Hand-over after the visit to a builder of spot-welding and press lines.

They need a floor-mounted six-axis arm to fit into their own cells. It carries welding guns and large panels over the conveyor, two shifts a day. They would take 300 a year.

What they ask for:
- Payload 160 kg, with its centre of gravity up to 200 mm ahead of the tool face and 100 mm off the last axis.
- Reach 3,200 mm, from the first axis to the wrist centre.
- Travel, axes 1 to 6: ±180°; −60° to +80° (forward); −95° to +80°; ±250°; ±125°; ±360°.
- Speed, axes 1 to 6: 128, 100, 110, 165, 150 and 200°/s.
- Repeatability ±0.1 mm.
- Mass at most 1,300 kg, because their hall cranes lift 1.5 t with the slings.
- IP54 against weld spatter, dust and splashes.
- Lubricant changed in the cell, without taking a joint apart.
- After a weekend without power, it starts without a search run.

What it must fit:
- Their floor plates have eight M20 anchors, at (±312, ±240) and (±240, ±312) mm from the first axis.
- Their tools have a 50 mm spigot and M10 screws at 30° steps on a 145 mm circle. One of the twelve places stays free, and a 10 mm dowel sits on the same circle, 75° from it.
- Their cabinet supplies 400 V three-phase, and 24 V at 2 A with signals for the tool. The tool's supply must come out at a socket on the arm.

We are a machining and assembly works. This volume won't pay for permanent moulds or press tools, and we have no machine that grinds tooth flanks.

The designer's answer:

**What 160 kg at 3.2 metres asks of each joint**

I set the links first: axis 2 stands 260 mm ahead of axis 1 and 650 up, the lower arm is 1,160 long, and the wrist centre lies 1,785 along the forearm and 220 above axis 3. The load's centre is 430 ahead of the wrist centre.

With the lower arm 80° forward and the forearm level, the payload hangs about 3.35 m from axis 2: 160 × 9.81 × 3.35 = 5.3 kN m. I estimate another 7 from the links, so axis 2 holds 12.3 kN m at rest. Axis 3 holds about 5.65. Axes 4 and 5 each hold 0.74 in their worst attitudes, and axis 6 holds 0.16.

**Holding the shoulder up**

A reducer of sensible size for axis 2 bears 12.25 kN m in starting and stopping. Gravity alone would use all of it, so the shoulder needs help. A counterweight that gives 5.8 kN m at half a metre weighs 1,180 kg, which leaves almost nothing of the mass limit for the arm. I use a nitrogen ram between the turntable's tail and a pin 140 mm from axis 2.

Its rod is 56 mm, so 130 bar gives 32 kN. Over a stroke of 127 mm the gas shrinks by a quarter, and the force rises to about 43 kN. With the arm forward it acts at 137 mm and gives 5.8 kN m. That leaves 6.5 for the motor, against 9.6 rated. Reaching backward, I estimate 7.9.

The ram pushes 127 mm beside the reducer's bearings. That is 5.4 kN m of tilting, against 11 allowed, and it is why the reducer lies sunk in the arm's hub. A slew of axis 1 adds tilting, and the controller must keep the sum under 11.

**Where the third drive goes**

A parallel link would let motor 3 sit at the shoulder. But such a link has dead centres 180° apart, and axis 3 must travel 175°, which leaves 2.5° at each end. Motor 3 therefore sits on the elbow, in line with its reducer.

**Six drives from bought units**

Each joint has a two-stage cycloidal reducer whose carrier bearings are also the joint's bearings. An ordinary planetary gearbox would need a separate large bearing and its seats. Motors 2 and 3 drive straight in, at 236:1 and 210:1. Axes 1 and 4 have hollow reducers for the leads, so their motors stand beside the axis and drive a centre wheel.

Rated torque is motor torque × ratio × 0.85. Axis 3 gets 35 × 210 × 0.85 = 6.2 kN m for its 5.65. Axis 4 gets 0.88 and axis 5 gets 1.13 for their 0.74, and axis 6 gets 0.54 for its 0.16. Axis 1 carries no weight; its 10 kN m peak brings the outstretched arm, about 3,800 kg m², to speed in 0.85 s at best. The fastest motor is that of axis 5: 25 rpm × 158.3 = 3,960 rpm, with 4,000 allowed.

Some motors could overload their reducers, so the drives' current limits must hold the peaks down.

**A forearm that can still be bolted on**

The twelve M12 screws of carrier 4 sit inside the forearm. In a one-piece forearm that ends in a gear case, no straight tool would reach all of them. I split it 882 mm from axis 3: an iron spacer tube goes on first, with its front end open, then an aluminium wrist body. Eighteen M8 screws on a 271 circle join them. The joint carries about 2.8 kN m at rest, so the worst screw sees 4 × 2,800 / (18 × 0.271) = 2.3 kN. The wrist body is aluminium because its mass loads axes 2 and 3 at long levers.

**One cheek at the wrist**

A fork would hold the tilting part on both sides. Reducer 5 bears 3.0 kN m of tilting and sees about 0.8 at rest, so one cheek is enough, and the other side stays open for the leads.

Motors 5 and 6 ride near the wrist. Shafts through the forearm would take some 0.28 kN m off axis 3, under 5% of its rating, but would need long concentric shafts and bevel gears. Motor 5 lies 265 mm behind its axis; a pinion, two idlers and a wheel bridge that distance inside the cheek.

**Leads through two hollow joints**

All thirteen leads rise through an 88 mm tube in axis 1. Reducers 2 and 3 are blocked by their motors, so nine leads pass them outside, in a 42 mm conduit with two loops. Four go on through a 50 mm tube in axis 4. The two leads of motor 6 bend most, so they end in couplers behind a hatch and are changed alone. The tool's socket is on the elbow.

Absolute encoders keep their turn counts from two cells on a board behind a small lid at the base.

**Stopping a full turn**

A fixed block on axis 1 would cost half its own width and half the dog's: 28 mm at a radius of about 337, or 4.8° at each end. The stop therefore slides 34 mm either way, and the dog passes the half turn by about 1°. Axes 2 and 3 meet polyurethane buffers just past their travel. At axis 2 drive and weight give up to (12,250 + 7,900) / 0.204 = 99 kN; this crushes the buffer, and the lug behind carries the force, with 99,000 × 22 / (38 × 69² / 6) = 72 MPa at its root against 250.

**Castings, plate and hobbed gears**

At 300 a year, sand casting suits the large links. Welded boxes would do for the base, but the lower arm is bowed and cranked past the elbow, and would need many formed plates. Ductile iron serves for six castings, with 4 mm of stock on machined faces. Steel lids and brackets are laser-cut. The cable guides at the wrist are sintered PA12, which needs no mould. Gears are 16MnCr5, hobbed and case-hardened, with ground bores and journals. Each tooth is thinned by 0.05 of the module, because the flanks stay unground.

**Building and greasing**

Reducer 1 goes on the base and the turntable is lowered on to it. Reducer 2 is bolted to the lower arm on the bench, and both go into the shoulder. The elbow, spacer tube, wrist body and hand follow, then the balancer, the leads and the lids. The balancer is charged last. Every axis has a grease inlet and an outlet on opposite sides of its reducer.

**Check against the brief**

- Payload: met at rest on every axis, by estimated masses. Axis 3 is tightest, at 90% of its rating, so its parts must be weighed.
- Two shifts a day: not shown. The motors' heat and the reducers' life have to be worked out.
- Reach: met. Axis 2 stops at 80°, so level reach is 260 + 1,160 sin 80° + 1,799 = 3,201 mm. With a spacer tube 20 mm shorter, the links in line would give 3,199, but level reach would be 3,181, which is 19 too little.
- Travel: met in the joints. Axes 4 to 6 have no hard stops and rely on the controller. The free loop of motor 6's leads is 244 mm long and needs 239, so its life is to be tested. It bends a 10 mm lead to a radius of 35, against the usual 75 for moving leads, so the loop and the rounded mouths of its guides must widen.
- Speeds: met by the motors' top speeds, with 1% in hand on axis 5. Under full load, to be tested: lifting at full stretch and full speed, axis 3 asks 5.65 × 1.92 / 0.85 = 12.8 kW for a moment, from a 5.5 kW motor. Axis 2 asks 7.9 × 1.745 / 0.85 = 16.2 kW from 7.5. The motors' torque curves must allow this, or they must grow.
- Repeatability: to be tested, and at risk. ISO 9283 measures it with every approach from the same side, which takes up the play the same way each time. When the direction reverses, the spur pair of axis 1 has 0.3 mm of play at a radius of 121.5, which is 0.3 / 121.5 / 35.6 × 3,200 = 0.22 mm, or ±0.11, at full reach. Its reducer can add the arc minute that is usual for its kind, another 0.9 mm. Points should be approached from one side; whether the buyer can is to be asked, or axis 1 needs less play.
- Mass: met by estimate, 1,150 kg of 1,300.
- IP54: to be tested.
- Lubricant: met, but the inlet of axis 3 is under a cover, and the outlet of axis 6 is behind the tool.
- Start after a weekend: to be tested.
- Anchors and tool face: met, with both patterns drawn as asked.
- Supplies: met at the tool's socket. The brakes need another 6 A at 24 V, and the motors six drives; the buyer must be asked for both.

Two more weak spots: buffers must be changed after any hit harder than set-up speed, and the lower arm sees an estimated 175 MPa beside the balancer, to be measured on the first casting. A crack there would drop the arm with its load, and common ductile iron yields at 250 MPa, only 1.4 times as much. The lower arm is therefore cast in EN-GJS-500-14, which yields at 400, 2.3 times as much. Its fatigue life isn't worked out yet, and this holds up the release: the swing of that stress over a working cycle has to be set against what this iron bears in the long run. The model below has no proof of it.

design.py (build123d, millimetres) builds the pieces and their assembly, and ends with product, the parts list, where each made piece names the folder of its shop programs. Its other words: bodies: what moves as one, the first standing still; joins: how the copies of a body hold; joints: a tree, each at 0 in the pose drawn; stops: copies that meet at the end of a range; loops: pins that close a linkage; couples: gears, screws, belts and cables; followers: pushed along until they touch; cables: drawn only; order: each copy with the way it comes from, and how far; show: about six seconds of the product at work; stands: false if it is held, hung or bolted down; mounted: what a wall, door or bench holds; pushed: stays until it is moved on; slings: cloth or cord fast to two bodies; yearly: how many are made in a year; spec: the ratings, loads, sizes and flows of such a product; drives: what moves each axis; tools: tool points with their payload. Part 1 of 6:

FILE: design.py
"""Six-axis industrial arm, 160 kg payload, 3200 mm reach.

In each link's own frame X points forward, Y to the robot's left and Z up.
"""
import math
from functools import cache
from typing import NamedTuple

from build123d import *


# ---------------------------------------------------------------- axes and pose
SHOULDER_X, SHOULDER_Z = 260, 650  # axis 2, from axis 1 and the floor
ARM = 1160  # axis 2 to axis 3
OFFSET = 220  # axis 3 to axis 4
FOREARM = 1785  # along axis 4 to the wrist centre
HAND = 230  # wrist centre to the face of the flange
LEAN, RISE, TILT = 30.5, 30, 30  # lower arm back, forearm up, wrist down
RANGES = {1: (-180, 180), 2: (-60, 80), 3: (-95, 80), 4: (-250, 250), 5: (-125, 125), 6: (-360, 360)}
POSE = {1: 0, 2: -LEAN, 3: LEAN - RISE, 4: 0, 5: TILT, 6: 0}
PAYLOAD = 160
SPEEDS = {1: 128, 2: 100, 3: 110, 4: 165, 5: 150, 6: 200}

FLOOR = Rot(0, 0, 180)
LOWER = FLOOR * Pos(SHOULDER_X, 0, SHOULDER_Z) * Rot(0, POSE[2], 0)
ELBOW = LOWER * Pos(0, 0, ARM) * Rot(0, POSE[3], 0)
FORE = ELBOW * Pos(0, 0, OFFSET)
WRIST = FORE * Pos(FOREARM, 0, 0) * Rot(0, TILT, 0)
FRONT, BACK, LEFT, RIGHT, UP, DOWN = (1, 0, 0), (-1, 0, 0), (0, 1, 0), (0, -1, 0), (0, 0, 1), (0, 0, -1)

# ---------------------------------------------------------------- shop standards
STOCK = 4  # on the faces of castings that are machined; where these meet the cast skin, the edge is broken 0.3 by hand before painting
PLAY = 0.04  # taken off a spigot
SLIP = 0.08  # added to a circle-milled seat that takes a spigot
CLOSE = 0.02  # added to a seat that is sized to H7: it centres an input gear, or lets the outer ring of a bearing slide
FLOAT = 0.5  # end play of such a ring
TIGHT = 0.02  # interference of a pressed bearing ring
LEAD = 1  # chamfer at the mouth of a seat
FIXTURE_HOLE, FIXTURE_SINK = 9, (14, 24)  # for the screws that hold a casting on the mill
# metric screws: pitch, clearance hole, counterbore, head diameter, key
METRIC = {3: (0.5, 3.4, 6.5, 5.5, 2.5), 4: (0.7, 4.5, 8, 7, 3), 5: (0.8, 5.5, 10, 8.5, 4), 6: (1, 6.6, 11, 10, 5), 8: (1.25, 9, 15, 13, 6),
          10: (1.5, 11, 18, 16, 8), 12: (1.75, 13.5, 20, 18, 10), 16: (2, 17.5, 26, 24, 14), 20: (2.5, 22, 33, 30, 17)}
TAPER = (14, 1.5, 10)  # DIN 906 M14x1.5
PLUG, PLUG_PITCH, PLUG_L, PLUG_COLLAR = 10, 1, 8, 14  # DIN 908 M10x1
DOWEL_S, DOWEL_M, DOWEL_L = (8, 16), (10, 24), (16, 40)  # one half is pressed into a casting, the other slides into what that is bolted to
DOWEL_PLAY, DOWEL_LAND = 0.03, 1.5  # added to the hole in which it slides; width of the two lands on the head of a relieved dowel
DOWEL_COLLAR, DOWEL_COLLAR_T = 2, 1.5  # its collar is so much wider, and so thick: it is pressed down to this, and a counterbore then shuts it in
GAUGE_HOLE, GAUGE_GAP = (5, 8), 18  # mastering: the gauge stands in two holes of one link, and at the axis's zero its pin drops into a hole of the next


def around(count, start=0):
    return tuple(start + 360 * k / count for k in range(count))


def polar(radius, angle, centre=(0, 0)):
    return centre[0] + radius * math.cos(math.radians(angle)), centre[1] + radius * math.sin(math.radians(angle))


# ---------------------------------------------------------------- motors, reducers, gears
class Motor(NamedTuple):
    """A servo motor with brake and encoder. The flange face is z = 0, the shaft points to +z, the sockets to +x."""
    name: str
    frame: float
    length: float
    cap: float  # across the encoder cap
    cap_length: float
    pilot: float
    circle: float
    screw: int
    flange: float
    shaft: float
    shaft_length: float
    shoulder: float
    key: tuple  # width, height, length, depth in the shaft
    end_screw: int
    sockets: tuple  # distance from the flange, diameter, reach from the axis, length after the elbow
    kg: float
    rated: float  # N m
    peak: float


LARGE = Motor("AC servo motor 180 frame, 400 V 5.5 kW 35 N m, 4000 rpm at most, 24 V 90 N m brake, absolute encoder", 180, 262, 112, 46, 114.3, 200, 12, 20,
              35, 79, 10, (10, 8, 50, 5), 10, ((228, 44, 138, 0), (285, 26, 92, 0)), 30, 35, 90)
LONG = LARGE._replace(name="AC servo motor 180 frame, 400 V 7.5 kW 48 N m, 4000 rpm at most, 24 V 90 N m brake, absolute encoder", length=312, sockets=((278, 44, 138, 0), (335, 26, 92, 0)), kg=37, rated=48, peak=119)
MEDIUM = Motor("AC servo motor 130 frame, 400 V 1.8 kW 8.4 N m, 4000 rpm at most, 24 V 12 N m brake, absolute encoder", 130, 182, 84, 40, 110, 145, 8, 13,
               22, 58, 8, (6, 6, 32, 3.5), 8, ((158, 26, 101, 52), (202, 22, 76, 46)), 11, 8.4, 22)
SMALL = Motor("AC servo motor 100 frame, 400 V 1.5 kW 5.7 N m, 4000 rpm at most, 24 V 8 N m brake, absolute encoder", 100, 163, 84, 43, 80, 115, 6, 11,
              19, 40, 6, (6, 6, 25, 3.5), 8, ((112, 22, 76, -44), (183, 20, 74, -38)), 6.5, 5.7, 15)
PILOT_H, KEY_START = 5, 2  # the key begins this far from the shaft's shoulder
MOTOR_SEAL_D, MOTOR_SEAL_W = 10, 7  # a lip seal in each pilot keeps the grease from brake and encoder: how much larger it is than its shaft, and its width


class Reducer(NamedTuple):
    """A two-stage cycloidal reducer. Its rear end is z = 0, the carrier's output face z = length."""
    ratio: float
    peak: float  # N m that it bears in starting and stopping
    tilting: float  # N m on its main bearings in running; they bear twice that for a moment
    body: float
    length: float
    seat: float  # where the flange of the case begins
    flange: float
    flange_t: float
    nose: float  # diameter of the case ahead of its flange
    standout: float  # of the carrier
    bore: float
    carrier: float
    hollow: float
    case_bolts: tuple  # size, circle, angles
    out_bolts: tuple
    cranks: float  # their circle
    sun: float
    kg: float
    case_dowels: tuple  # dowel, angles on the bolts' circle
    out_dowels: tuple
    tapped_case: bool = False
    end_plate: bool = False
    ring: tuple = ()  # the whole even ring of holes, where the robot puts screws in only some
    ways: tuple = ()  # for grease, through the carrier's output plate: diameter, circle, angles

    @property
    def name(self):
        return f"{'hollow ' * (self.hollow > 90)}cycloidal reducer, ratio {self.ratio}, {self.peak} N m peak, {self.tilting} N m tilting ({2 * self.tilting} momentary)"


# A spigot centres each case and carrier, and a relieved dowel clocks it: its lands bear along the bolts' circle, and leave the radius free.
REDUCER_1 = Reducer(35.6, 10000, 24000, 400, 120, 44, 464, 46, 400, 10, 372, 340, 144,
                    (12, 432, around(24, 7.5)), (16, 304, (48, 68, 88, 148, 168, 188, 208, 228, 288, 328)), 232, 140, 84,
                    (DOWEL_M, (90,)), (DOWEL_L, (128,)), ring=around(18, 8))
REDUCER_2 = Reducer(236, 12250, 11000, 280, 125, 49, 330, 26, 280, 10, 256, 224, 56,
                    (12, 305, around(24, 7.5)), (16, 184, tuple(a + b for a in around(4) for b in (-22, 0, 22))), 140, 30, 50,
                    (DOWEL_M, (90,)), (DOWEL_L, (36,)), end_plate=True, ways=(14, 88, around(6, 30)))
REDUCER_3 = REDUCER_2._replace(ratio=210, flange_t=35, end_plate=False, out_dowels=(DOWEL_L, (90,)),
                               out_bolts=(16, 184, tuple(a + b for a in around(3, 30) for b in (-33, -11, 11, 33))))
REDUCER_4 = Reducer(32.5, 3400, 8600, 258, 91, 61, 296, 22, 258, 6, 242, 216, 96,
                    (8, 277, around(24, 7.5)), (12, 156, around(12, 15)), 150, 92, 28, (DOWEL_S, (0,)), (DOWEL_M, (90,)), ways=(8, 124, (150,)))
REDUCER_5 = Reducer(57, 2750, 3000, 170, 72, 30, 220, 18, 170, 6, 154, 134, 22,
                    (8, 196, around(16, 11.25)), (10, 108, around(10, 18)), 82, 20, 12.5, (DOWEL_S, (0,)), (DOWEL_S, (0,)), ways=(8, 44, around(6, 30)))
REDUCER_6 = Reducer(81, 1500, 2000, 150, 84, 35, 192, 21, 162, 4, 138, 122, 20,
                    (8, 174, (45, 60, 75, 90, 150, 210, 270, 285, 300, 315)), (10, 100, tuple(a + b for a in around(3, 60) for b in (-32, 32))), 74, 18, 10,
                    (DOWEL_S, (0,)), (DOWEL_S, (0,)), tapped_case=True, ring=around(24), ways=(7, 100, (180,)))
REDUCERS = dict(enumerate((REDUCER_1, REDUCER_2, REDUCER_3, REDUCER_4, REDUCER_5, REDUCER_6), 1))
EFFICIENCY = 0.85


class Teeth(NamedTuple):
    module: float
    count: int
    width: float

    @property
    def pitch_r(self):
        return self.module * self.count / 2

    @property
    def tip_r(self):
        return self.pitch_r + self.module


PINION_1, WHEEL_1 = Teeth(3, 20, 28), Teeth(3, 81, 24)
PINION_4, WHEEL_4 = Teeth(2.5, 18, 24), Teeth(2.5, 68, 20)  # axis 5 has the same pinion
IDLER, WHEEL_5 = Teeth(2.5, 36, 20), Teeth(2.5, 50, 20)
PINION_6, WHEEL_6 = Teeth(2, 24, 24), Teeth(2, 33, 20)
BACKLASH = 0.05  # of the module, each gear
PINION_1_L, PINION_1_SHANK, PINION_1_BORE_L, PINION_1_ROOM = 163, 52, 69, (77, 90)  # the cored way, below and above its bearing
PINION_1_COLLAR, HOB_RUN_OUT = (60, 10), 25  # the shoulder for its bearing, and the neck between that and its teeth
PINION_4_L, PINION_4_HUB, PINION_ROOM = 52, 36, 56
PINION_6_L, PINION_6_HUB = 36, 34
SLEEVE_1, SLEEVE_4 = (104, 131, 8, 122, 8), (64, -17, 6, 114, 8)  # bore, far end, then its screws: size, circle, count
WHEEL_RECESS = 4
INPUT_5, INPUT_6, WHEEL_5_HUB = 18, 15, (40, 5)  # shafts of the wheels
INPUT_2 = (52, 9)  # hub of the input gears of axes 2 and 3: diameter, web
KEYWAY = {5: 2.3, 6: 2.8, 10: 3.3}  # DIN 6885: depth in the hub, by width
END_WASHER = (28, 3)
KEY_5, KEY_6 = (6, 6, 20, 3.5), (5, 5, 16, 3)
# ball bearings: bore, outside, width
BEARING_1, BEARING_4, BEARING_5, BEARING_6, IDLER_BEARING = (150, 176, 13), (80, 100, 10), (20, 37, 9), (12, 28, 8), (20, 47, 14)
PINION_BEARING = (55, 80, 13)
# The inputs of reducers 1, 4, 5 and 6 have a second bearing in the carrier's output plate, which comes with the reducer.
# Each runs between a shoulder there and one in the casting, with the end play FLOAT
INPUT_BEARING, INPUT_5_BEARING_Z = (15, 28, 7), 60
INPUT_5_COLLAR = (24, 1.5)  # between its sun and the wheel's bearing: diameter, thickness
SLEEVE_1_COLLAR, SLEEVE_4_NECK, RING_RELIEF = (158, 6), 86, 2  # the shoulders for their inner rings, and the room behind these
CIRCLIP = (49.5, 2, 1.75, 4.4)  # DIN 472 for the idlers: diameter and width of its groove, thickness, radial width
CIRCLIP_LUG, CIRCLIP_GAP, PLIER_HOLE = 6.4, 7.3, 2.5
IDLER_HUB = (60, 22)  # diameter, length; it gives the groove its shoulder
SEAL_1, SEAL_4 = (100, 120, 12), (60, 80, 8)

# ---------------------------------------------------------------- base
PLATE, PLATE_R, PLATE_Z, FOOT, FOOT_H = 706, 86, (11, 40), 170, 44
CONE, CONE_BLEND = [(297, 30), (297, 67), (232, 183)], 8
BASE_TOP = 239
BASE_ROOM = [(279, -10), (279, 61), (219, 168)]
BASE_WALL = 16
TUNNEL_W, BOX_W, BOX_BACK, BOX_Z = 290, 430, -472, (18, 203)
BOX_PLAN = [(0, TUNNEL_W / 2), (-347, TUNNEL_W / 2, 8), (-378, BOX_W / 2, 8), (BOX_BACK - STOCK, BOX_W / 2)]
SIDE_W, SIDE_TOP = 266, 149
ANCHOR_D, ANCHOR_AT = 24, (312, 240)  # for M20 anchor bolts
FOOT_HOLES = ((320, 284), (284, 284), (284, 320))
HOIST_THREAD = 16  # the middle hole of each foot takes a hoist ring for transport
STOP_WALL, STOP_W, STOP_TOP = (-382, -359), 120, 256
DRAG_Z, DRAG_TRAVEL, DRAG_T, DRAG_W = 234, 34, 40, 146  # the stop that the turntable drags aside, along the roof of the tunnel
DRAG_FINGER, DRAG_PLAY = (26, 37, 63), 1  # width, root, top
DRAG_PAD, DRAG_POCKET = (12, 30, 4), (34, 6)  # polyurethane in each end of its slot: thickness, height, corner; its pocket lets it bulge: height, corner
STOP_STUD_D, STOP_STUD_L, STUD_KEEPER = 25, 82, 22  # the stud through that slot, and how far beside it stands the screw that keeps it in
STOP_POST = (34, 56)  # holds the stud's other end: thickness, width
STOP_GUSSET = [(STOP_WALL[0] + 2, 195), (STOP_WALL[0] + 2, STOP_TOP), (-438, STOP_TOP, 6), (-470, 195)]
BASE_PLUG_Z, DRAIN_POCKET = 216, (24, 30)  # the pocket leads the grease round the reducer's case
LID_T, PLATE_T, SIDE_LID_Z = 3, 6, 46
PLATE_EDGE = 0.5  # chamfer round the outer face of the connector plate
REDUCER_1_Z = BASE_TOP - REDUCER_1.seat
GREASE_FLOOR = REDUCER_1_Z - 3

# ---------------------------------------------------------------- turntable
CARRIER_1_Z = REDUCER_1_Z + REDUCER_1.length
SKIRT_Z, DECK = 299, (372, 396)
SKIRT = [(250, SKIRT_Z + 1), (297, SKIRT_Z + 1), (297, 318), (277, 333), (277, DECK[1]), (0, DECK[1]), (0, DECK[0]), (259, DECK[0]), (259, 335)]
HUB_1, HUB_1_Z = 376, CARRIER_1_Z - 5
NEAR_PLATE, FAR_PLATE, TAIL_X = (259, 291), (115, 147), -281
DECK_PLAN = [(338, -90, 12), (338, 62, 12), (100, NEAR_PLATE[1], 60), (-240, NEAR_PLATE[1]), (-240, FAR_PLATE[0]), (0, 0), (170, -215)]
RING_2, RING_2_Y, MOTOR_2_Y, CUP_2 = 364, (-40, 62), -44, 338
PORT_2 = (124, -16)  # the grease outlet on the output side of reducer 2: angle, y
UPRIGHT_X, UPRIGHT_Y, UPRIGHT_TOP, FOOT_FILLET = (82, 300), (-36, 10), 620, 16
UPRIGHT_FRONT = [(280, 390), (330, 390), (350, 520), (280, 520)]
COLUMN = (140, 58)  # the upright's rear edge is turned out under the ring: its front x, its y
BUTTRESS, BUTTRESS_X, BUTTRESS_T = [(-20, 390), (-104, 390), (-100, 404), (-38, 530), (-20, 530)], (UPRIGHT_X[0], 210), 28  # on the motor's side
FRONT_WALL = {DECK[0] + 4: [(337, -89, 10), (337, 61, 10), (256, 136, 6), (262, -120, 6)], 430: [(353, -72, 10), (353, 52, 10), (310, 64, 6), (310, -74, 6)],
              530: [(396, -42, 10), (396, 34, 10), (340, 38, 6), (340, -42, 6)]}
UPRIGHT_RIB = (176, 18, 58, 28)  # x, thickness, y at the deck and in the ring
CHIN = [(336, DECK[0] + 2), (292, 308), (270, 308), (270, DECK[0] + 2)]
CHIN_RIBS = ((-84, -62), (-24, -2), (36, 58))
LIFT_LUG = [(300, 790), (376, 770), (376, 818, 4), (300, 818)]
BUFFER_R, BUFFER_Y, BUFFER_ANGLES = 204, 10, (120.5, -41.5)  # from upright
BUFFER_D, BUFFER_H, LUG_W = 34, 15, 38
NEAR_PROFILE = [(84, 376), (40, 460), (-10, 515), (-65, 560), (-130, 595), (-200, 612), (TAIL_X - STOCK, 614)]
TAIL_CORNERS = [(TAIL_X - STOCK, 386), (-240, DECK[0] + 1), (60, DECK[0] + 1)]
FAR_PROFILE = [(-31, DECK[0] + 1), (-31, 620), (-160, 620), NEAR_PROFILE[-1], *TAIL_CORNERS[:-1]]
ARCH = (-70, 404, 110, 108)  # middle, sill, width, height
FAR_ARCH = (-135, 404, 110, 100)
BEAM = ((-40, 135), (104, 34), 28, [(0, 470), (22, 545, 50), (96, 545, 60), (186, 470), (186, 558), (138, 558), (40, 612, 40), (0, 612)])  # from the far plate to the column
MOTOR_1_ANGLE, MOTOR_1_Z, PEDESTAL, PEDESTAL_PAD = 260, 495, 168, (190, 34)
MOTOR_1_AT = polar(PINION_1.pitch_r + WHEEL_1.pitch_r, MOTOR_1_ANGLE)
WHEEL_1_Z = REDUCER_1_Z + SLEEVE_1[1] - WHEEL_RECESS
BEARING_1_Z = WHEEL_1_Z + WHEEL_1.width + 4
PINION_BEARING_Z = WHEEL_1_Z + PINION_1.width + HOB_RUN_OUT + PINION_1_COLLAR[1]
TUBE_1 = (88, SEAL_1[0], 140, 10, 230)  # bore, outside, flange, its thickness, length under it
TUBE_1_Z, TUBE_1_CIRCLE = 400, 120
TAIL_BRACKET_Z, TAIL_HOLES_X, TAIL_HOLES_GAP = 429, -162, 42
TAIL_SPARE_HOLES = ((-176, 552), (-216, 552))
DOG_R, DOG_ARC, DOG_NOSE, DOG_T, DOG_CIRCLE, DOG_ANGLES = (252, 297), 27, (355, 30), 25, 540, (-20, -7, 7, 20)

# ---------------------------------------------------------------- balancer
CHARGE_BAR, PEAK_BAR = 130, 280  # nitrogen with the ram out, and where the burst disc opens; a fast stroke gives 210
BALANCER_Y, TRUNNION, PIN_AT = 203, (-322, 500), (140, 8)  # the trunnion on the turntable, the pin on the lower arm
CAP_PROFILE = [(41, 112), (16, 112, 8), (10, 72, 20), (-52, 14, 20)]  # half of it, about the trunnion
CAP_T, CAP_BOLTS, CAP_BORE_L, CAP_SCREWS = NEAR_PLATE[1] - NEAR_PLATE[0], 180, 18, 36
PIN_D, NEEDLE_OD, NEEDLE_L = 50, 58, 20  # HN5020
EYE_SEAL = (PIN_D, NEEDLE_OD, 4)  # a lip seal outside each bush, and a DIN 71412 nipple between them
GREASE_NIPPLE_D = 6  # thread, major diameter
GREASE_NIPPLE_DEEP = 5.5  # length of the thread
GREASE_NIPPLE_AF = 7  # hexagon, across flats
GREASE_NIPPLE_BODY = 3  # height of the hexagon
GREASE_NIPPLE_ANGLE = 0  # the head's lean from the thread's axis
GREASE_NIPPLE_Z = 3  # height at which the head's axis leaves the thread's
GREASE_NIPPLE_OUT = 0  # along the head's axis to its foot
GREASE_NIPPLE_HEAD = 6.5  # diameter of the head's bead, which the coupler grips
EYE_R, EYE_W, EYE_FOOT, EYE_FOOT_W, EYE_PLAY = 42, 57, 68, 60, 0.8  # both its sides are milled; its end play between the trunnion's spacers
EYE_STUD, STUD_L, CROSS_PIN_Z = 20, 24, 12  # the ram's force passes the shoulder of a plain stud; a cross pin holds the eye on, and clocks it
SPRING_PIN_D, SPRING_PIN_L, SPRING_PIN_WALL, SPRING_PIN_CHAMFER, SPRING_PIN_SLOT = 6, 50, 1.2, 1.3, 0.72  # ISO 8752
BARREL_D, BARREL_BORE, BARREL_Z = 94, 78, (92, 415)
BARREL_THREAD, BARREL_PITCH, THREAD_L, SEAL_LAND, LAND_L = 84, 2, 26, 80, 26
GLAND_L, ROD_D, ROD_SEAL, ROD_L, ROD_COLLAR = 25, 56, (56, 71, 10), 355, (75, 12)
GLAND_NECK, SPANNER_HOLE, ROD_HOLLOW = (72, 12), 6, (38, 300)  # the hollow adds gas, and so flattens the curve
GUIDE_BAND, WIPER, GLAND_GAP = (ROD_D, 59, 9.7), (ROD_D, 64, 5), 0.2  # the rod runs in two bands, clear of the iron
WIPER_Z, BANDS_Z, SEALS_Z, SEAL_GROOVE = -22, (-13, 37), (2, 19), 11  # where their grooves begin; oil lies between the two seals
ROD_SEAL_LIP = 0.9  # how far each lip stands out before it is fitted
BEAD = (4, 3, 1.5)  # the wide cuff of the bellows snaps into a groove of the gland's neck: from the shoulder, width, depth
SPACER_RING, CAP_SINK = 70, 7
# Charge valve, gauge and burst disc sit in the plug's flange, so the cross pin sets their angle wherever the barrel's thread ends
VALVE_ANGLES, PLUG_WELL, GAS_WAY = (32, 0, -32), (32, 68), 5  # from upright, and open to the hand with the arm forward; their ways end in a well: diameter, depth
BELLOWS_D, BELLOWS_FOLDS = (76, 90), 16
PIN_HEAD, PIN_STEP, PIN_CIRCLE = (90, 10), 60, 75
CORD, BACKUP_T = 3, 1.5  # of the O-rings, and of the back-up rings behind those of the balancer

# ---------------------------------------------------------------- lower arm
HUB_2, HUB_2_Y = 354, (68, 151)
CASE_2_Y = 82  # reducer 2 lies sunk in the hub, as near the balancer as it can
NOSE_R, HUB_3_R, HUB_3_Y = 84, 160, 187
ARM_FRONT = [(177, 184), (126, 400), (79, 650), (68, 840), (87, 950), (122, 1040)]
ARM_BACK = [(-172, 1190), (-192, 1080), (-178, 940), (-158, 770), (-142, 480), (-143, 260), (-169, 40)]
ARM_OUTSIDE = [(-200, 284), (0, 300), (300, 322), (600, 339), (900, 345), (1050, 340), (1160, 326), (1340, 300)]  # z, y
ARM_INSIDE = [(940, 181), (790, 167), (662, 143), (528, 104), (392, 57), (320, 36), (255, 30)]  # z, y
ARM_EDGE, ARM_WALL = 13, 15
CHEEK_Y, SLOT_LIP = 255, (204, -56)
CHEEK_EDGE = [(86, -56), (36, 70), (12, 165, 70), (-40, 215, 70), (-200, 210)]
ARM_ARCH_TOP = 320  # it clears the balancer until the rear buffer is flat
ARCH_RIB = [(-137, 190), (-20, 190), (-112, 240, 70), (-137, 380)]  # inside, the hub's wall runs on up the back wall, beside the arch
NOSE_RIB, NOSE_RIB_ARC = (56, 14), (-45, 30)  # the wall that ties the cheek to the hub swells toward the pin: inner radius, round into the pin's boss
ARM_FACET = ((170, 61, 208), (165, 30, 208), (207, 70, 100))  # corners of the flat on its inner front edge
ARM_BLEND = 5  # round its pad and bosses
ARM_WINDOW = (190, 84, 76)  # y, z, diameter
CORE_HOLE, CORE_HOLES = 96, ((-20, 329), (-30, 600), (-38, 882))  # two lie opposite the clamp bosses
RECESS_D, COVER_Y, COVER_T, COVER_SCREWS = 284, 279, 8, ((78, 52), (-8, -92))
BOLT_FLOOR_3, RECESS_GROOVE, HUB_ROOM_Y = 252, (110, 132, 255), (88, 136)
PIN_HEAD_Y, PIN_BOSS, PIN_END_Y = 286, (84, 170), 146
ARM_PAD = (85, 208, 56, 72, 327)  # x, z, width, height, y
CLAMP_AT, CLAMP_BOSS, CLAMP_BOSS_Y, BOSS_SHIFT, BOSS_GAP = ((-20, 284), (-38, 927)), 32, 364, 45, 68
STOP_PIN_R, STOP_PIN_ANGLE, STOP_SOCKET_Y = 213, 61, (33, 103)
STOP_PIN_AT, STOP_PIN = polar(STOP_PIN_R, STOP_PIN_ANGLE), (40, 112, 12, 22)  # diameter, length, screw, its thread
BUFFER_3_R, BUFFER_3_Y, OVERRUN = 188, 168, 1  # the buffers of axis 3, and how far past its range they stand
# their lugs, each about its buffer, and the y to which it is rooted in the arm
LUG_3_Y, LUG_3_TIP = 151, 20
LUGS_3 = (([(LUG_3_TIP, 0), (12, -40, 40), (-84, -110), (-100, -80), (-70, 0)], 250),
          ([(LUG_3_TIP, 0), (LUG_3_TIP, -22, 10), (-34, -104, 10), (-80, -84), (-70, 0)], 217))

# ---------------------------------------------------------------- elbow
RING_3, RING_3_Y, MOTOR_3_Y, MOTOR_3_WALL = 338, (30, 149), 0, 48
REDUCER_3_Y = RING_3_Y[1] - REDUCER_3.seat
BARREL_4, BARREL_4_X, CASE_4_X = 312, (150, 278), 266  # the flange of reducer 4 stands out of the barrel as a lip
REDUCER_4_X = CASE_4_X - REDUCER_4.seat
SIDE_WALL_Y = (116, 144)
WEB = [(286, 56), (240, 18), (197, -25), (166, -60), (134, -99)]
WEB_T, WEB_EDGE, WEB_HOLE = 18, [(300, -40), (235, -16), (188, 20), (150, 44)], ((235, 64, 12), 46)
WEB_ROOT = [(150, -65), (232, 28), (160, -5, 24), (145, 55), (135, 55)]  # its back swells toward the ring, and meets it in a round
FIN_Y = (104, 134)
FIN = [(215, 318), (111, 328), (-5, 294), (-72, 246), (-130, 156), (-160, 35)]
FIN_WINDOW = [(149, 308, 14), (66, 280, 40), (18, 234, 12), (40, 215, 12), (149, 246, 12)]
FIN_POCKET = [(88, 196, 3), (26, 186, 3), (80, 160, 3)]
SIDE_POCKET = [(268, 240), (268, 84, 26), (200, 108, 26), (192, 240)]
STOP_BLOCK = (206, 38, 56, 183)  # the dog of axis 3: radius, angle, size, y
ELBOW_PADS = ((202, 292), (202, 252))
ELBOW_PAD, ELBOW_PAD_Y = (62, 22), 158
BRACKET_X, BRACKET_Z, BRACKET_Y, BRACKET_HOLES = 120, 212, 152, 42
BARREL_LUG = (32, 170, 46, 26)  # angle from the top, radius, length, width
CHIN_PAD = (262, 52, 50, 48, 18, 26)  # for the gauge of axis 4: x, y, z, width, height, length
ZERO_3, ZERO_PAD = -55, (24, 20, 96, 50)  # for the gauge of axis 3: angle; height, width, y, length
ELBOW_BOSS = (-43, 22, 26, 156)  # beside motor 3: angle, y, diameter, radius
SOCKET_PAD = (250, 184, -162)  # x, z, y
MOTOR_4_X, MOTOR_4_Y = 132, -(PINION_4.pitch_r + WHEEL_4.pitch_r)
WHEEL_4_X = REDUCER_4_X + SLEEVE_4[1] + WHEEL_RECESS
BEARING_4_X = WHEEL_4_X - WHEEL_4.width - 2
REAR_HUB = (112, 136)  # diameter, x

# ---------------------------------------------------------------- forearm
CARRIER_4_X = REDUCER_4_X + REDUCER_4.length
SPACER_D, SPACER_WALL, REAR_COLLAR, FRONT_COLLAR = 253, 14, (298, 294, 318), (290, 856, 882)
JOINT_X, JOINT_BORE, JOINT_CIRCLE, JOINT_ANGLES = FRONT_COLLAR[2], 192, 271, around(20, 9)[1:-1]  # its screws go in from behind, and none in line with the hatch
JOINT_DOWELS = (DOWEL_S, (90, 270))  # a round and a relieved dowel locate the wrist body, which is too long to be stood up for a spigot
INNER_FLANGE_X, INNER_SEAT = 320, 180  # faced for the carrier bolts and the cable tube, through the bore of that tube's spigot
HATCH_X, HATCH_Y, HATCH, HATCH_T, HATCH_OPENING = 708, 136, (184, 92), 2, (146, 54)
HATCH_BLEND = 8
HATCH_SCREWS = [(84, 0), (-84, 0), *[(x, z) for x in (30, -30) for z in (38, -38)]]
TUBE_PAD = (680, 22, 82, 134)  # x, length, width, z
TUBE_4, TUBE_4_SPIGOT, TUBE_4_CIRCLE = (50, SEAL_4[0], 134, 8, 188), (108, 22), 122
LEAD_CLAMP_AT, COUPLER_X = (HATCH_X - 43, -102), HATCH_X + 56  # x, y: on bosses opposite the hatch
FEED_RIB = (44, JOINT_X - 24)  # inside, from those bosses and from the hatch's frame to the front collar, whose risers feed them: width, end
COUPLER, TWIN_CLAMP = (22, 76), (67, 30, 40, 36)  # a mated pair of M17 cable plugs; their DIN 3015-3 clamp: length, width, height, between its bores
WRIST_COLLAR_X, COLLAR_SEAT, COLLAR_SCREW_L = 906, 256, 40  # the second: inside diameter of the face on which the screws' heads bear
TOOLING_STUB = (954, -119, 40, 70)  # what is left of the bar that holds the neck on the mill: x, y, length, height
# x, y from, y to, half height, fullness
WRIST_ROWS = [(900, -119, 119, 119, 2), (980, -111, 111, 111, 2), (1060, -102, 102, 102, 2), (1140, -97, 97, 97, 2), (1220, -98, 98, 98, 2.05),
              (1300, -104, 107, 104, 2.15), (1380, -112, 114, 111, 2.3), (1460, -118, 114, 114, 2.5), (1540, -122, 110, 112, 2.7),
              (1620, -124, 106, 109, 2.9), (1710, -124, 104, 106, 3)]
WRIST_WALL = 12
SCOOP = [(1320, 132), (1410, 92), (1465, 50), (1525, 0), (1610, -52), (1670, -84), (1720, -104)]
OPENING = (1386, 1660, 160)  # from, to, height
CHEEK_R, CHEEK_5_Y, CASE_5_Y, RING_5 = 111, (-163, -100), -87, 229
SPINE = ((1110, -84, 100), (1420, -158, 212), (1510, -152, 200))  # x, y, height
SPINE_WINDOW = (1345, 96, 62)
WRIST_PADS = ((1488, -45, 66, 24, 124), (1404, 0, 24, 68, 119))  # x, y, length, width, z
REDUCER_5_Y = CASE_5_Y - REDUCER_5.seat
BEARING_5_Y = REDUCER_5_Y - 2  # the floor of the reducer's bore, in which the wheel's bearing lies flush
IDLER_X = [FOREARM - WHEEL_5.pitch_r - k * IDLER.pitch_r for k in (1, 3)]
MOTOR_5_X, MOTOR_5_Y = IDLER_X[1] - IDLER.pitch_r - PINION_4.pitch_r, -100
MOTOR_5_PAD = MEDIUM.frame + 8
GEAR_ROOM, GEAR_FLOOR, GEARS_5_Y = 144, -131, -138
GASKET_T, LID_5, LID_5_FLANGE, LID_5_DOME, LID_5_H, LID_5_WALL = 1, 196, 9, 160, 20, 7
LID_5_CIRCLE, LID_5_PORTS = 178, (-100, 100)
AXLE = (IDLER_BEARING[0], 28, 7, 5)  # journal, collar, its height, spigot length
AXLE_BOSS, AXLE_Y = 36, GEAR_FLOOR - 2  # the collar stands on a boss that is faced with the spigot's bore
GUIDE_AT, GUIDE_HOLES = (1632, -96), 56  # foot of the lead bracket
# The fairlead is a split clamp for the two leads of motor 6, with a bell mouth at each end
FAIRLEAD_AT, FAIRLEAD_SLOPE = (FOREARM - 180, -10, -53), 35  # its middle, and how steeply the leads rise through it
FAIRLEAD, FAIRLEAD_LEADS, FAIRLEAD_BOLTS = (36, 60, 12, 9), 15, 46  # length, width, height of body and cap; between its leads; between the cap's screws
FAIRLEAD_BELL, LEAD_SQUEEZE = (5.5, 1.6, 35), 0.4  # length, flare, radius; what a clamp takes off a lead's diameter
FAIRLEAD_TAB, FAIRLEAD_SCREWS = (10, 53), (22, 43)  # its block on the lead bracket: thickness, height over the leads; its screws: gap, height
CHEEK_BOSS = (FOREARM - 106, -87, 30, -82)  # x, z, diameter, y

# ---------------------------------------------------------------- tilt housing and flange
CARRIER_5_Y = REDUCER_5_Y + REDUCER_5.length
FOOT_5, FOOT_5_Y, FOOT_PLATE, FOOT_BOLTS_Y, FOOT_RELIEF = 208, (-66, -39), (184, -30), -32, 232
FOOT_WEB = (10, 22, 100, -24, 124)  # under the drum, the foot is thickened toward the gear case: x where it begins, is full and ends; y, width
GREASE_ROOM_5, PORT_5 = (60, 8), (144, 107, 24, 18)  # over the carrier's grease ways: diameter, depth; the boss of its outlet: angle, radius, diameter, length
REDUCER_6_X = HAND - 24 - REDUCER_6.length
FLANGE_X, CASE_6_X = REDUCER_6_X + REDUCER_6.length, REDUCER_6_X + REDUCER_6.seat
BARREL_6_X, NECK_6, BARREL_6_SCALLOP = 112, 158, (132, 83, 37)  # the last: x, radius, half its angle
MOTOR_6_X, MOTOR_6_Y, MOTOR_6_PAD = 70, PINION_6.pitch_r + WHEEL_6.pitch_r, 104
WHEEL_6_X = 90
FLANGE_D, FLANGE_CIRCLE, FLANGE_ANGLES, FLANGE_PILOT, DOWEL = 166, 145, around(12)[1:], (50, 12), (75, 10)
FLANGE_POCKET, FLANGE_POCKET_ARC, FLANGE_POCKET_DEPTH, FLANGE_LIP = 24, 36, 16, 3
DRUM_D, DRUM_Y, DRUM_WALL, DRUM_CUT, DRUM_POSTS, DRUM_BOSS = 200, (-21, 4), 3, 70, (136, (70, 290)), 16
# The leads of motor 6 lie one on the other between the drum's floor and lid. They cross axis 5, and are clamped just ahead of it in a curved groove,
# whose mouth is two round cheeks
DRUM_THROAT, FLEX_R, FIXED_R = 32, 40, 30  # x of that mouth; the leads' radius on the cheeks, and in the groove
DRUM_EXIT, DRUM_POCKET = 44, (34, 34, 38)  # how far below the axis they turn out through the lid; a hollow in each cheek: x, z, diameter
LIMITER = (9, 13, 1.5)  # steel sleeve round a screw in plastic: outside, collar, its thickness

# ---------------------------------------------------------------- harness fittings
CONDUIT, CLAMP_RING, CLAMP_W, CLAMP_HEIGHT, CLAMP_HOLES = 42, 54, 30, 29, 36
SHEET, BEND_R = 4, 4
WEAR_RING = (64, 38)
TRUNK_CLAMP_AT, RISER_CLAMP_AT = (10, 100), (UPRIGHT_X[0], -14, 445)  # on the deck; and on the upright, over the cable tube


class Clamp(NamedTuple):
    """A hinged clamp for a bundle of leads, on a foot with two holes."""
    bore: float
    height: float  # of the bore
    body: float
    width: float
    holes: float
    screw: int


TRUNK_CLAMP, RISER_CLAMP, LEAD_CLAMP, CLAMP_FOOT = Clamp(35, 54, 50, 24, 72, 6), Clamp(28, 62, 40, 24, 56, 6), Clamp(22, 34, 30, 20, 42, 5), 6
CLAMP_PLATE, TONGUE_W = (54, 34, 126), 40  # width, length before and behind the clamp
TIE_NOTCH, TIE_NOTCHES = (5, 7), (78, 94, 110)  # for cable ties, in both edges of the tongue: depth, width; their distances from the clamp
HEAVY_SOCKET, HEAVY_HOLES, HEAVY_CUTOUT = (140, 44, 30), (130, 32), (112, 35)  # a size 24B bulkhead housing
HEAVY_LEVER = (16, 22, 8)  # the locking lever at each end: how far it reaches out, its width, its thickness
HEAVY_AT, EARTH_AT = ((122, 62), (122, 152)), (20, 107)  # y, z
BULKHEAD_X, ENTRY_AT = (-330, -314), ((-30, 68), (-30, 138))  # the wall that shuts the box off from the tunnel, and y, z of its two windows
ENTRY, ENTRY_PITCH = (147, 58, 17), 15  # a split cable entry frame for the cut-out of a 24B housing
POWER_LEADS, SIGNAL_LEADS = (14, 14, 14, 10, 10, 10), (8, 8, 8, 7, 7, 7, 8)  # to motors 1 to 6, and the last to the user socket
BATTERY_LID, BATTERY_WINDOW, BATTERY_SCREWS = (160, 120), (128, 88), (144, 104)
BOX_DEPTH, BASE_EARTH_AT = 80, (165, 120)
LUG, LUG_BARREL, LOCK_WASHER = (5.3, 9.5, 1.7, 23), (5.5, 3.8, 8), (5.1, 9.2, 1.2)  # the earth wire's ring terminal and its DIN 127 washer
USER_SOCKET, USER_PITCH, USER_NUT = 25, 1.5, (30, 4)
BOARD, BOARD_R, BOARD_HOLES, BOARD_T, BOARD_AT, STANDOFF = (120, 80), 3, (110, 70), 1.6, (-110, 110), (4.2, 10)
CELLS_AT, CELL_PEGS = ((-5, 18), (-5, -18)), (10.4, 27.4)  # holders for two 2/3 A cells, and their fixing holes


# ================================================================ features
def facing(at, up, along=None):
    """The plane through a point that looks toward up."""
    return Plane(at, x_dir=along or ((0, 1, 0) if abs(Vector(up).X) > 0.9 else (1, 0, 0)), z_dir=up)


def placed(at, up, along=None):
    return facing(at, up, along).location


def bolt_ring(plane, circle, angles):
    return [plane.from_local_coords(polar(circle / 2, a)) for a in angles]


def side_plane(y=0):
    """X and Z as they are; the plane looks to the right."""
    return Plane.XZ.offset(-y)


def outline(plane, points):
    """A polygon; a third number rounds that corner, or chamfers it if negative."""
    with BuildSketch(plane) as sketch:
        with BuildLine():
            Polyline(*[p[:2] for p in points], close=True)
        make_face()
        for p in points:
            if len(p) > 2:
                corner = sketch.vertices().sort_by_distance((p[0], p[1], 0))[0]
                fillet(corner, p[2]) if p[2] > 0 else chamfer(corner, -p[2])
    return sketch.sketch


def curved(plane, curve, corners):
    """A spline, closed by straight lines."""
    with BuildSketch(plane) as sketch:
        with BuildLine():
            Spline(*curve)
            Polyline(curve[-1], *corners, curve[0])
        make_face()
    return sketch.sketch


def oblong(plane, at, length, width, radius=None, angle=0):
    """A rectangle with round corners; without a radius, a slot."""
    with BuildSketch(plane) as sketch:
        with Locations(at):
            if radius is None:
                SlotOverall(max(length, width), min(length, width), rotation=angle + 90 * (width > length))
            elif radius:
                RectangleRounded(length, width, radius, rotation=angle)
            else:
                Rectangle(length, width, rotation=angle)
    return sketch.sketch


def disc(plane, diameter, at=(0, 0)):
    with BuildSketch(plane) as sketch:
        with Locations(at):
            Circle(diameter / 2)
    return sketch.sketch


def prism(sketch, way, length, edge=0, mode=Mode.ADD):
    """Extrudes a sketch, and rounds the edges at both ends."""
    with BuildPart() as feature:
        extrude(sketch, amount=length, dir=way)
        if edge:
            ends = feature.faces().filter_by(Plane(origin=(0, 0, 0), z_dir=way))
            fillet([e for f in ends for e in f.edges()], edge)
    add(feature.part, mode=mode)


def barrel(at, way, diameter, length, edge=0, mode=Mode.ADD):
    prism(disc(facing(at, way), diameter), way, length, edge, mode)


def footed(sketch, way, length, radius):
    """Extrudes a sketch from the face on which it lies, and blends its foot into that face."""
    with BuildPart() as feature:
        extrude(sketch, amount=length, dir=way)
        foot = feature.faces().sort_by(Axis((0, 0, 0), way))[0]
        extrude(Face(foot.outer_wire().offset_2d(radius + 0.5)), amount=-2, dir=way)
        fillet([e for e in feature.edges() if foot.distance_to(e @ 0.5) < 0.01], radius)
    add(feature.part)


def turned(profile, plane=Plane.XY, mode=Mode.ADD):
    """Revolves (radius, height) points about the plane's normal."""
    section = Plane(plane.origin, x_dir=plane.x_dir, z_dir=-plane.y_dir)
    revolve(outline(section, profile), axis=Axis(plane.origin, plane.z_dir), mode=mode)


def both_sides(half):
    return [*half, *[(p[0], -p[1], *p[2:]) for p in half[::-1]]]


class Facing(NamedTuple):
    """A round face that is milled flat; hole is what lies open in its middle."""
    name: str
    at: tuple
    up: tuple
    d: float
    hole: float = 0


class Pad(NamedTuple):
    """A raised pad that is milled flat, by passes along its length."""
    name: str
    at: tuple
    up: tuple
    along: tuple
    length: float
    width: float


class Seat(NamedTuple):
    """A round recess. hole: what lies open in its floor; fit: it is finished and has a lead-in; cored: the casting has it, less the stock."""
    name: str
    at: tuple
    up: tuple
    d: float
    depth: float
    hole: float = 0
    fit: bool = False
    cored: bool = True


class Holes(NamedTuple):
    """Like holes that run from their points against up. A counterbore (diameter, height) stands above the points."""
    name: str
    points: list
    up: tuple
    d: float
    depth: float
    pitch: float = 0
    through: bool = False
    sink: tuple = None
    ream: bool = False
    pointed: bool = False  # the counterbore is drilled, and ends in a cone
    centre: tuple = None  # of the circle on which dowel holes lie

    @property
    def drill(self):
        return round(self.d - self.pitch - self.ream * (0.2 if self.d < 13 else 0.5) + 0.01, 1)

    @property
    def drill_depth(self):
        return self.depth + math.ceil(2 * self.pitch)


def tapped(name, points, up, size, depth, **more):
    return Holes(name, points, up, size, depth, METRIC[size][0], **more)


def clearance(name, points, up, size, depth, sunk=0):
    return Holes(name, points, up, METRIC[size][1], depth, through=True, sink=(METRIC[size][2], sunk) if sunk else None)


def port(name, at, up, depth, sunk=4):
    """One hole for a screw plug, or a list of them."""
    return Holes(name, [Vector(p) for p in at] if isinstance(at, list) else [Vector(at)], up, PLUG, depth, PLUG_PITCH, True, (PLUG_COLLAR + 4, sunk))


def taper_port(name, at, up, depth):
    """A taper plug seals in its thread, and needs no spot face."""
    return Holes(name, [Vector(at)], tuple(up), TAPER[0], depth, TAPER[1], True)


def grease_way(name, at, up, d, length):
    """A long drilled way, and the thread for the taper plug in its mouth."""
    return Holes(f"way of the {name}", [Vector(at)], tuple(up), d, length), Holes(name, [Vector(at)], tuple(up), TAPER[0], TAPER[2] + 2, TAPER[1])


def dowel_holes(plane, circle, dowels, play=-TIGHT / 2):
    (d, length), angles = dowels
    return Holes("dowel holes", bolt_ring(plane, circle, angles), tuple(plane.z_dir), d + play, length / 2 + 1, ream=True, centre=tuple(plane.origin))


def head_holes(plane, circle, dowels, up):
    """The holes in which the heads of relieved dowels slide, counterbored for their collars."""
    holes, sunk = dowel_holes(plane, circle, dowels, DOWEL_PLAY), DOWEL_COLLAR_T + 0.1
    return holes._replace(points=[p - Vector(up) * sunk for p in holes.points], up=up, depth=holes.depth - sunk,
                          sink=(dowels[0][0] + DOWEL_COLLAR + 1, sunk), pointed=True)


def gauge_holes(at, up, along=None):
    """The mastering gauge's pair of holes, which lies along a direction; or the one hole for its pin."""
    points = [Vector(at) + Vector(along) * s * GAUGE_GAP / 2 for s in (1, -1)] if along else [Vector(at)]
    return Holes("gauge holes", points, tuple(up), *GAUGE_HOLE, ream=True)


def core_out(*features):
    """The recesses as the cores leave them."""
    for f in features:
        if isinstance(f, Seat) and f.cored:
            barrel(Vector(f.at) + Vector(f.up) * (STOCK + 1), -Vector(f.up), f.d - 2 * STOCK, f.depth + 1 + (0 if f.hole < f.d - 2 * STOCK else STOCK + 1), mode=Mode.SUBTRACT)


def cutter(f):
    """The room that the tools sweep for one feature, standing on z = 0."""
    with BuildPart(mode=Mode.PRIVATE) as tool:
        if isinstance(f, Facing):
            barrel((0, 0, 0), UP, f.d + 4, STOCK + 1)
        elif isinstance(f, Pad):
            prism(oblong(Plane.XY, (0, 0), f.length + 4, f.width + 4, 0), UP, STOCK + 1)
        elif isinstance(f, Seat):
            r, mouth = f.d / 2, min(LEAD, f.depth / 8) * f.fit
            wall = [(r, -mouth), (r + mouth, 0), (r + mouth, 0.5)] if f.fit else [(r, STOCK + 1)]
            turned([(0, -f.depth), (r, -f.depth), *wall, (0, wall[-1][1])])
        else:
            r, core = f.d / 2, f.drill / 2
            top = [(0, f.sink[1]), (f.sink[0] / 2, f.sink[1]), (f.sink[0] / 2, 0), (r, -0.6 * (f.sink[0] / 2 - r) * f.pointed)] if f.sink else [(0, 1), (r, 1)]
            pilot = [(core, -f.depth), (core, -f.drill_depth)] if f.pitch else [(core, -f.depth)] * f.ream
            end = [(r, -f.depth - 1), (0, -f.depth - 1)] if f.through else [(r, -f.depth), *pilot, (0, -f.drill_depth - 0.6 * core)]
            turned(top + end)
    return tool.part


def machine(*features):
    """Takes away what the cutters take: faces and seats first, then the holes."""
    for f in features:
        if not isinstance(f, Holes):
            add(placed(f.at, f.up, f.along if isinstance(f, Pad) else None) * cutter(f), mode=Mode.SUBTRACT)
    holes = [Plane(p, z_dir=f.up).location * tool for f in features if isinstance(f, Holes) for tool in [cutter(f)] for p in f.points]
    if holes:
        add(holes, mode=Mode.SUBTRACT)


def motor_screws(motor, plane):
    return bolt_ring(plane, motor.circle, around(4, 45))


def motor_seat(name, motor, plane, hole):
    """The pilot bore round a hole, and the threads that a motor needs."""
    at, up = tuple(plane.origin), tuple(plane.z_dir)
    return (Seat(f"{name} pilot", at, up, motor.pilot + CLOSE * (motor.pilot > 100), PILOT_H + 1, hole, fit=True, cored=False),
            tapped(f"{name} screws", motor_screws(motor, plane), up, motor.screw, 2 * motor.screw))


def on(place, z=0, flip=False):
    """The plane across a placed unit at its height z."""
    plane = Plane(place).offset(z)
    return Plane(plane.origin, x_dir=plane.x_dir, z_dir=-plane.z_dir) if flip else plane


def unit_ring(place, bolts, z):
    return bolt_ring(on(place, z), bolts[1], bolts[2])


def case_dowels(unit, place):
    """The holes in the casting on which a reducer's case lies."""
    return dowel_holes(on(place, unit.seat), unit.case_bolts[1], unit.case_dowels)


def carrier_dowels(unit, place):
    holes = dowel_holes(on(place, unit.length), unit.out_bolts[1], unit.out_dowels)
    return holes._replace(up=tuple(-Vector(holes.up)))


def pilot_in_line(name, at, up, wall):
    """A large motor's pilot, bored right through a wall from the reducer's side."""
    return Seat(f"{name} pilot", at, up, LARGE.pilot + CLOSE, wall + STOCK + 1, LARGE.pilot - 2 * STOCK + CLOSE, fit=True)


# ================================================================ where the units sit, each in the frame of its link
AT_REDUCER_1 = Pos(0, 0, REDUCER_1_Z)
AT_REDUCER_2 = placed((0, CASE_2_Y + REDUCER_2.seat, 0), RIGHT)  # its case, on the lower arm
AT_CARRIER_2 = Pos(SHOULDER_X, 0, SHOULDER_Z) * AT_REDUCER_2  # its carrier, on the turntable
AT_REDUCER_3 = placed((0, REDUCER_3_Y, 0), LEFT)
AT_CARRIER_3 = Pos(0, 0, ARM) * AT_REDUCER_3
AT_CARRIER_4 = placed((REDUCER_4_X, 0, 0), FRONT)
AT_REDUCER_4 = Pos(0, 0, OFFSET) * AT_CARRIER_4
AT_CARRIER_5 = placed((0, REDUCER_5_Y, 0), LEFT)
AT_REDUCER_5 = Pos(FOREARM, 0, 0) * AT_CARRIER_5
AT_REDUCER_6 = placed((REDUCER_6_X, 0, 0), FRONT)
AT_MOTOR_1 = placed((*MOTOR_1_AT, MOTOR_1_Z), DOWN, (*polar(-1, MOTOR_1_ANGLE), 0))
AT_MOTOR_2 = placed((SHOULDER_X, MOTOR_2_Y, SHOULDER_Z), LEFT, BACK)
AT_MOTOR_3 = placed((0, MOTOR_3_Y, 0), LEFT, FRONT)
AT_MOTOR_4 = placed((MOTOR_4_X, MOTOR_4_Y, OFFSET), FRONT, RIGHT)
AT_MOTOR_5 = placed((MOTOR_5_X, MOTOR_5_Y, 0), RIGHT, BACK)
AT_MOTOR_6 = placed((MOTOR_6_X, MOTOR_6_Y, 0), FRONT, DOWN)

# ================================================================ base
CORNERS = [(sx, sy) for sx in (1, -1) for sy in (1, -1)]
BOX_MID = sum(BOX_Z) / 2
BOX_SCREWS = [(y, z) for y in (-207, -70, 70, 207) for z in (BOX_Z[0] + 8, BOX_Z[1] - 8)]
SIDE_SCREWS = [(x, z) for x in (-125, 125) for z in (56, SIDE_TOP - 8)]
FOOT_POINTS = [(sx * x, sy * y) for sx, sy in CORNERS for x, y in FOOT_HOLES]
BASE_FIXTURE = (Holes("fixture holes", [Vector(*p, FOOT_H - 6) for p in FOOT_POINTS], UP, FIXTURE_HOLE, FOOT_H - 2, through=True, sink=(FIXTURE_SINK[0], 7), pointed=True),
                Holes("their lower counterbores", [Vector(*p, -STOCK - 1) for p in FOOT_POINTS], DOWN, FIXTURE_SINK[1], 11))
BASE_FEET = tuple(Pad("foot", (sx * (PLATE - FOOT) / 2, sy * (PLATE - FOOT) / 2, 0), DOWN, FRONT, FOOT, FOOT) for sx, sy in CORNERS)
BASE_SEATS = (
    Facing("seat of reducer 1", (0, 0, BASE_TOP), UP, 2 * CONE[-1][0], REDUCER_1.body - 2 * STOCK),
    Seat("bore of reducer 1", (0, 0, BASE_TOP), UP, REDUCER_1.body + SLIP, BASE_TOP - GREASE_FLOOR, SEAL_1[0] - 2, fit=True),
    Seat("cable way", (0, 0, GREASE_FLOOR), UP, SEAL_1[0] + 6, GREASE_FLOOR - BASE_ROOM[-1][1] + 1, SEAL_1[0] - 2),
    Seat("seal bore", (0, 0, GREASE_FLOOR), UP, SEAL_1[1], SEAL_1[2] + 1, SEAL_1[0] + 6, fit=True, cored=False),
    tapped("case bolts", unit_ring(AT_REDUCER_1, REDUCER_1.case_bolts, REDUCER_1.seat), UP, 12, 22),
    case_dowels(REDUCER_1, AT_REDUCER_1),
    Holes("anchor holes", [Vector(sx * x, sy * y, FOOT_H - 2) for sx, sy in CORNERS for x, y in (ANCHOR_AT, ANCHOR_AT[::-1])], UP, ANCHOR_D, FOOT_H - 2.5, through=True, sink=(40, 3)))
BASE_BACK = (Pad("rim of the connector box", (BOX_BACK, 0, BOX_MID), BACK, LEFT, BOX_W, BOX_Z[1] - BOX_Z[0]),
             tapped("plate screws", [Vector(BOX_BACK, y, z) for y, z in BOX_SCREWS], BACK, 6, 12))
BASE_SIDE = (Pad("rim of the side outlet", (0, -PLATE / 2, (SIDE_TOP + PLATE_Z[0]) / 2), RIGHT, FRONT, SIDE_W, SIDE_TOP - PLATE_Z[0]),
             tapped("lid screws", [Vector(x, -PLATE / 2, z) for x, z in SIDE_SCREWS], RIGHT, 6, 12))
STOP_POST_X = STOP_WALL[1] + DRAG_T + 2 * DRAG_PLAY
BASE_STOP = (Holes("stud of the drag stop", [Vector(STOP_WALL[0], 0, DRAG_Z)], BACK, STOP_STUD_D, STOP_STUD_L),  # its jig stands on the tunnel's roof
             tapped("keeper screw", [Vector(STOP_WALL[0], STUD_KEEPER, DRAG_Z)], BACK, 8, 15))
BASE_HOIST = tapped("threads for hoist rings", [Vector(sx * FOOT_HOLES[1][0], sy * FOOT_HOLES[1][1], FOOT_H) for sx, sy in CORNERS], UP, HOIST_THREAD, FOOT_H - 6, through=True)
BASE_ENTRIES = tapped("entry screws", [Vector(BULKHEAD_X[0], y + sy * HEAVY_HOLES[0] / 2, z + sz * HEAVY_HOLES[1] / 2) for y, z in ENTRY_AT for sy, sz in CORNERS], BACK, 4, 10)
BASE_GAUGE = gauge_holes((0, -CONE[-1][0], BASE_PLUG_Z), RIGHT, UP)
BASE_EARTH = tapped("earth screw", [Vector(BOX_BACK + BOX_DEPTH, *BASE_EARTH_AT)], BACK, 5, 12)
BASE_PORT = taper_port("grease outlet of axis 1", (CONE[-1][0], 0, BASE_PLUG_Z), FRONT, CONE[-1][0] - REDUCER_1.body / 2)


@cache
def cast_base():
    neck, wall = CONE[-1][0], BASE_WALL
    with BuildPart() as base:
        with BuildSketch(Plane.XY.offset(-STOCK)):
            RectangleRounded(PLATE, PLATE, PLATE_R)
            Rectangle(PLATE, PLATE - 2 * FOOT, mode=Mode.SUBTRACT)
            Rectangle(PLATE - 2 * FOOT, PLATE, mode=Mode.SUBTRACT)
        extrude(amount=FOOT_H + STOCK)
        with BuildSketch(Plane.XY.offset(PLATE_Z[0])):
            RectangleRounded(PLATE, PLATE, PLATE_R)
        extrude(amount=PLATE_Z[1] - PLATE_Z[0])
        footed(disc(Plane.XY.offset(PLATE_Z[1]), 2 * CONE[0][0]), UP, CONE_BLEND + 1, CONE_BLEND)
        turned([(0, CONE[0][1]), CONE[0], (*CONE[1], 12), (*CONE[2], 30), (neck, BASE_TOP + STOCK), (0, BASE_TOP + STOCK)])
        with BuildPart():  # rear tunnel and connector box
            extrude(outline(Plane.XY.offset(BOX_Z[0]), both_sides(BOX_PLAN)), amount=BOX_Z[1] - BOX_Z[0], dir=UP)
            fillet([e for e in faces().sort_by(Axis.Z)[-1].edges() if BOX_BACK < e.center().X < -1], 5)
        prism(oblong(side_plane(-PLATE / 2 - STOCK), (0, (SIDE_TOP + BOX_Z[0]) / 2), SIDE_W, SIDE_TOP - BOX_Z[0], 6), LEFT, PLATE / 2)
        # bracket of the drag stop
        prism(oblong(Plane.YZ.offset(STOP_WALL[0]), (0, STOP_TOP - 30), STOP_W, 60, 5), FRONT, STOP_WALL[1] - STOP_WALL[0])
        for y in (-STOP_W / 2 + 1, STOP_W / 2 - 17):
            prism(outline(side_plane(y), STOP_GUSSET), LEFT, 16, 3)
        prism(oblong(Plane.YZ.offset(STOP_POST_X), (0, STOP_TOP - 30), STOP_POST[1], 60, 8), FRONT, STOP_POST[0])
        # the room under the reducer, and the ways to the box and the side outlet
        turned([(0, BASE_ROOM[0][1]), BASE_ROOM[0], (*BASE_ROOM[1], 12), (*BASE_ROOM[2], 10), (0, BASE_ROOM[2][1])], mode=Mode.SUBTRACT)
        low, high = BOX_Z[0] + wall, BOX_Z[1] - wall
        prism(oblong(Plane.YZ.offset(BULKHEAD_X[1]), (0, (low + 162) / 2), TUNNEL_W - 2 * wall, 162 - low, 10), FRONT, 164, mode=Mode.SUBTRACT)
        prism(oblong(Plane.YZ.offset(BULKHEAD_X[1]), (0, BOX_MID + 5), TUNNEL_W - 2 * wall - 4, high - low - 10, 10), FRONT, 64, mode=Mode.SUBTRACT)
        prism(oblong(Plane.YZ.offset(BULKHEAD_X[0]), (0, BOX_MID), TUNNEL_W - 2 * wall, high - low, 10), BACK, 90, mode=Mode.SUBTRACT)
        for at in ENTRY_AT:
            prism(oblong(Plane.YZ.offset(BULKHEAD_X[0] - 1), at, *HEAVY_CUTOUT, 4), FRONT, wall + 2, mode=Mode.SUBTRACT)
        prism(oblong(Plane.YZ.offset(BOX_BACK - 20), (0, BOX_MID), BOX_W - 2 * wall, high - low, 12), FRONT, BOX_DEPTH + 20, 8, mode=Mode.SUBTRACT)
        prism(oblong(side_plane(-PLATE / 2 - 10), (0, (SIDE_LID_Z + SIDE_TOP) / 2), SIDE_W - 2 * wall, SIDE_TOP - SIDE_LID_Z - 2 * wall, 10), LEFT, 30, mode=Mode.SUBTRACT)
        prism(oblong(side_plane(wall - PLATE / 2), (0, (SIDE_TOP - wall + FOOT_H) / 2), SIDE_W - 2 * wall, SIDE_TOP - wall - FOOT_H, 10), LEFT, 184, mode=Mode.SUBTRACT)
        prism(oblong(Plane.XY.offset(GREASE_FLOOR), (REDUCER_1.body / 2, 0), DRAIN_POCKET[0], DRAIN_POCKET[0], 6), UP, DRAIN_POCKET[1], mode=Mode.SUBTRACT)
        core_out(*BASE_SEATS)
    return base.part


def make_base():
    with BuildPart() as base:
        add(cast_base())
        machine(*BASE_FIXTURE, *BASE_FEET, *BASE_SEATS, *BASE_BACK, *BASE_SIDE, *BASE_STOP, BASE_ENTRIES, BASE_EARTH, BASE_PORT, BASE_GAUGE)
        machine(BASE_HOIST)
    return base.part


# ================================================================ turntable
SHOULDER = (SHOULDER_X, SHOULDER_Z)
CARRIER_2_Y = CASE_2_Y + REDUCER_2.seat - REDUCER_2.length
PLATE_MIDS = (sum(NEAR_PLATE) / 2, sum(FAR_PLATE) / 2)


def buffer_plane(angle):
    """The seat of a buffer of axis 2: it looks along the ring, toward the arm's stop pin."""
    x, z = polar(BUFFER_R, 90 - angle, SHOULDER)
    out, along = polar(1, 90 - angle), polar(math.copysign(1, angle), 180 - angle)
    return Plane((x, BUFFER_Y, z), x_dir=(out[0], 0, out[1]), z_dir=(along[0], 0, along[1]))


TABLE_FIXTURE = Holes("drain and fixture holes", bolt_ring(Plane.XY.offset(DECK[1]), 450, (65, 135, 165, 195, 320)), UP, FIXTURE_HOLE, DECK[1] - DECK[0], through=True)
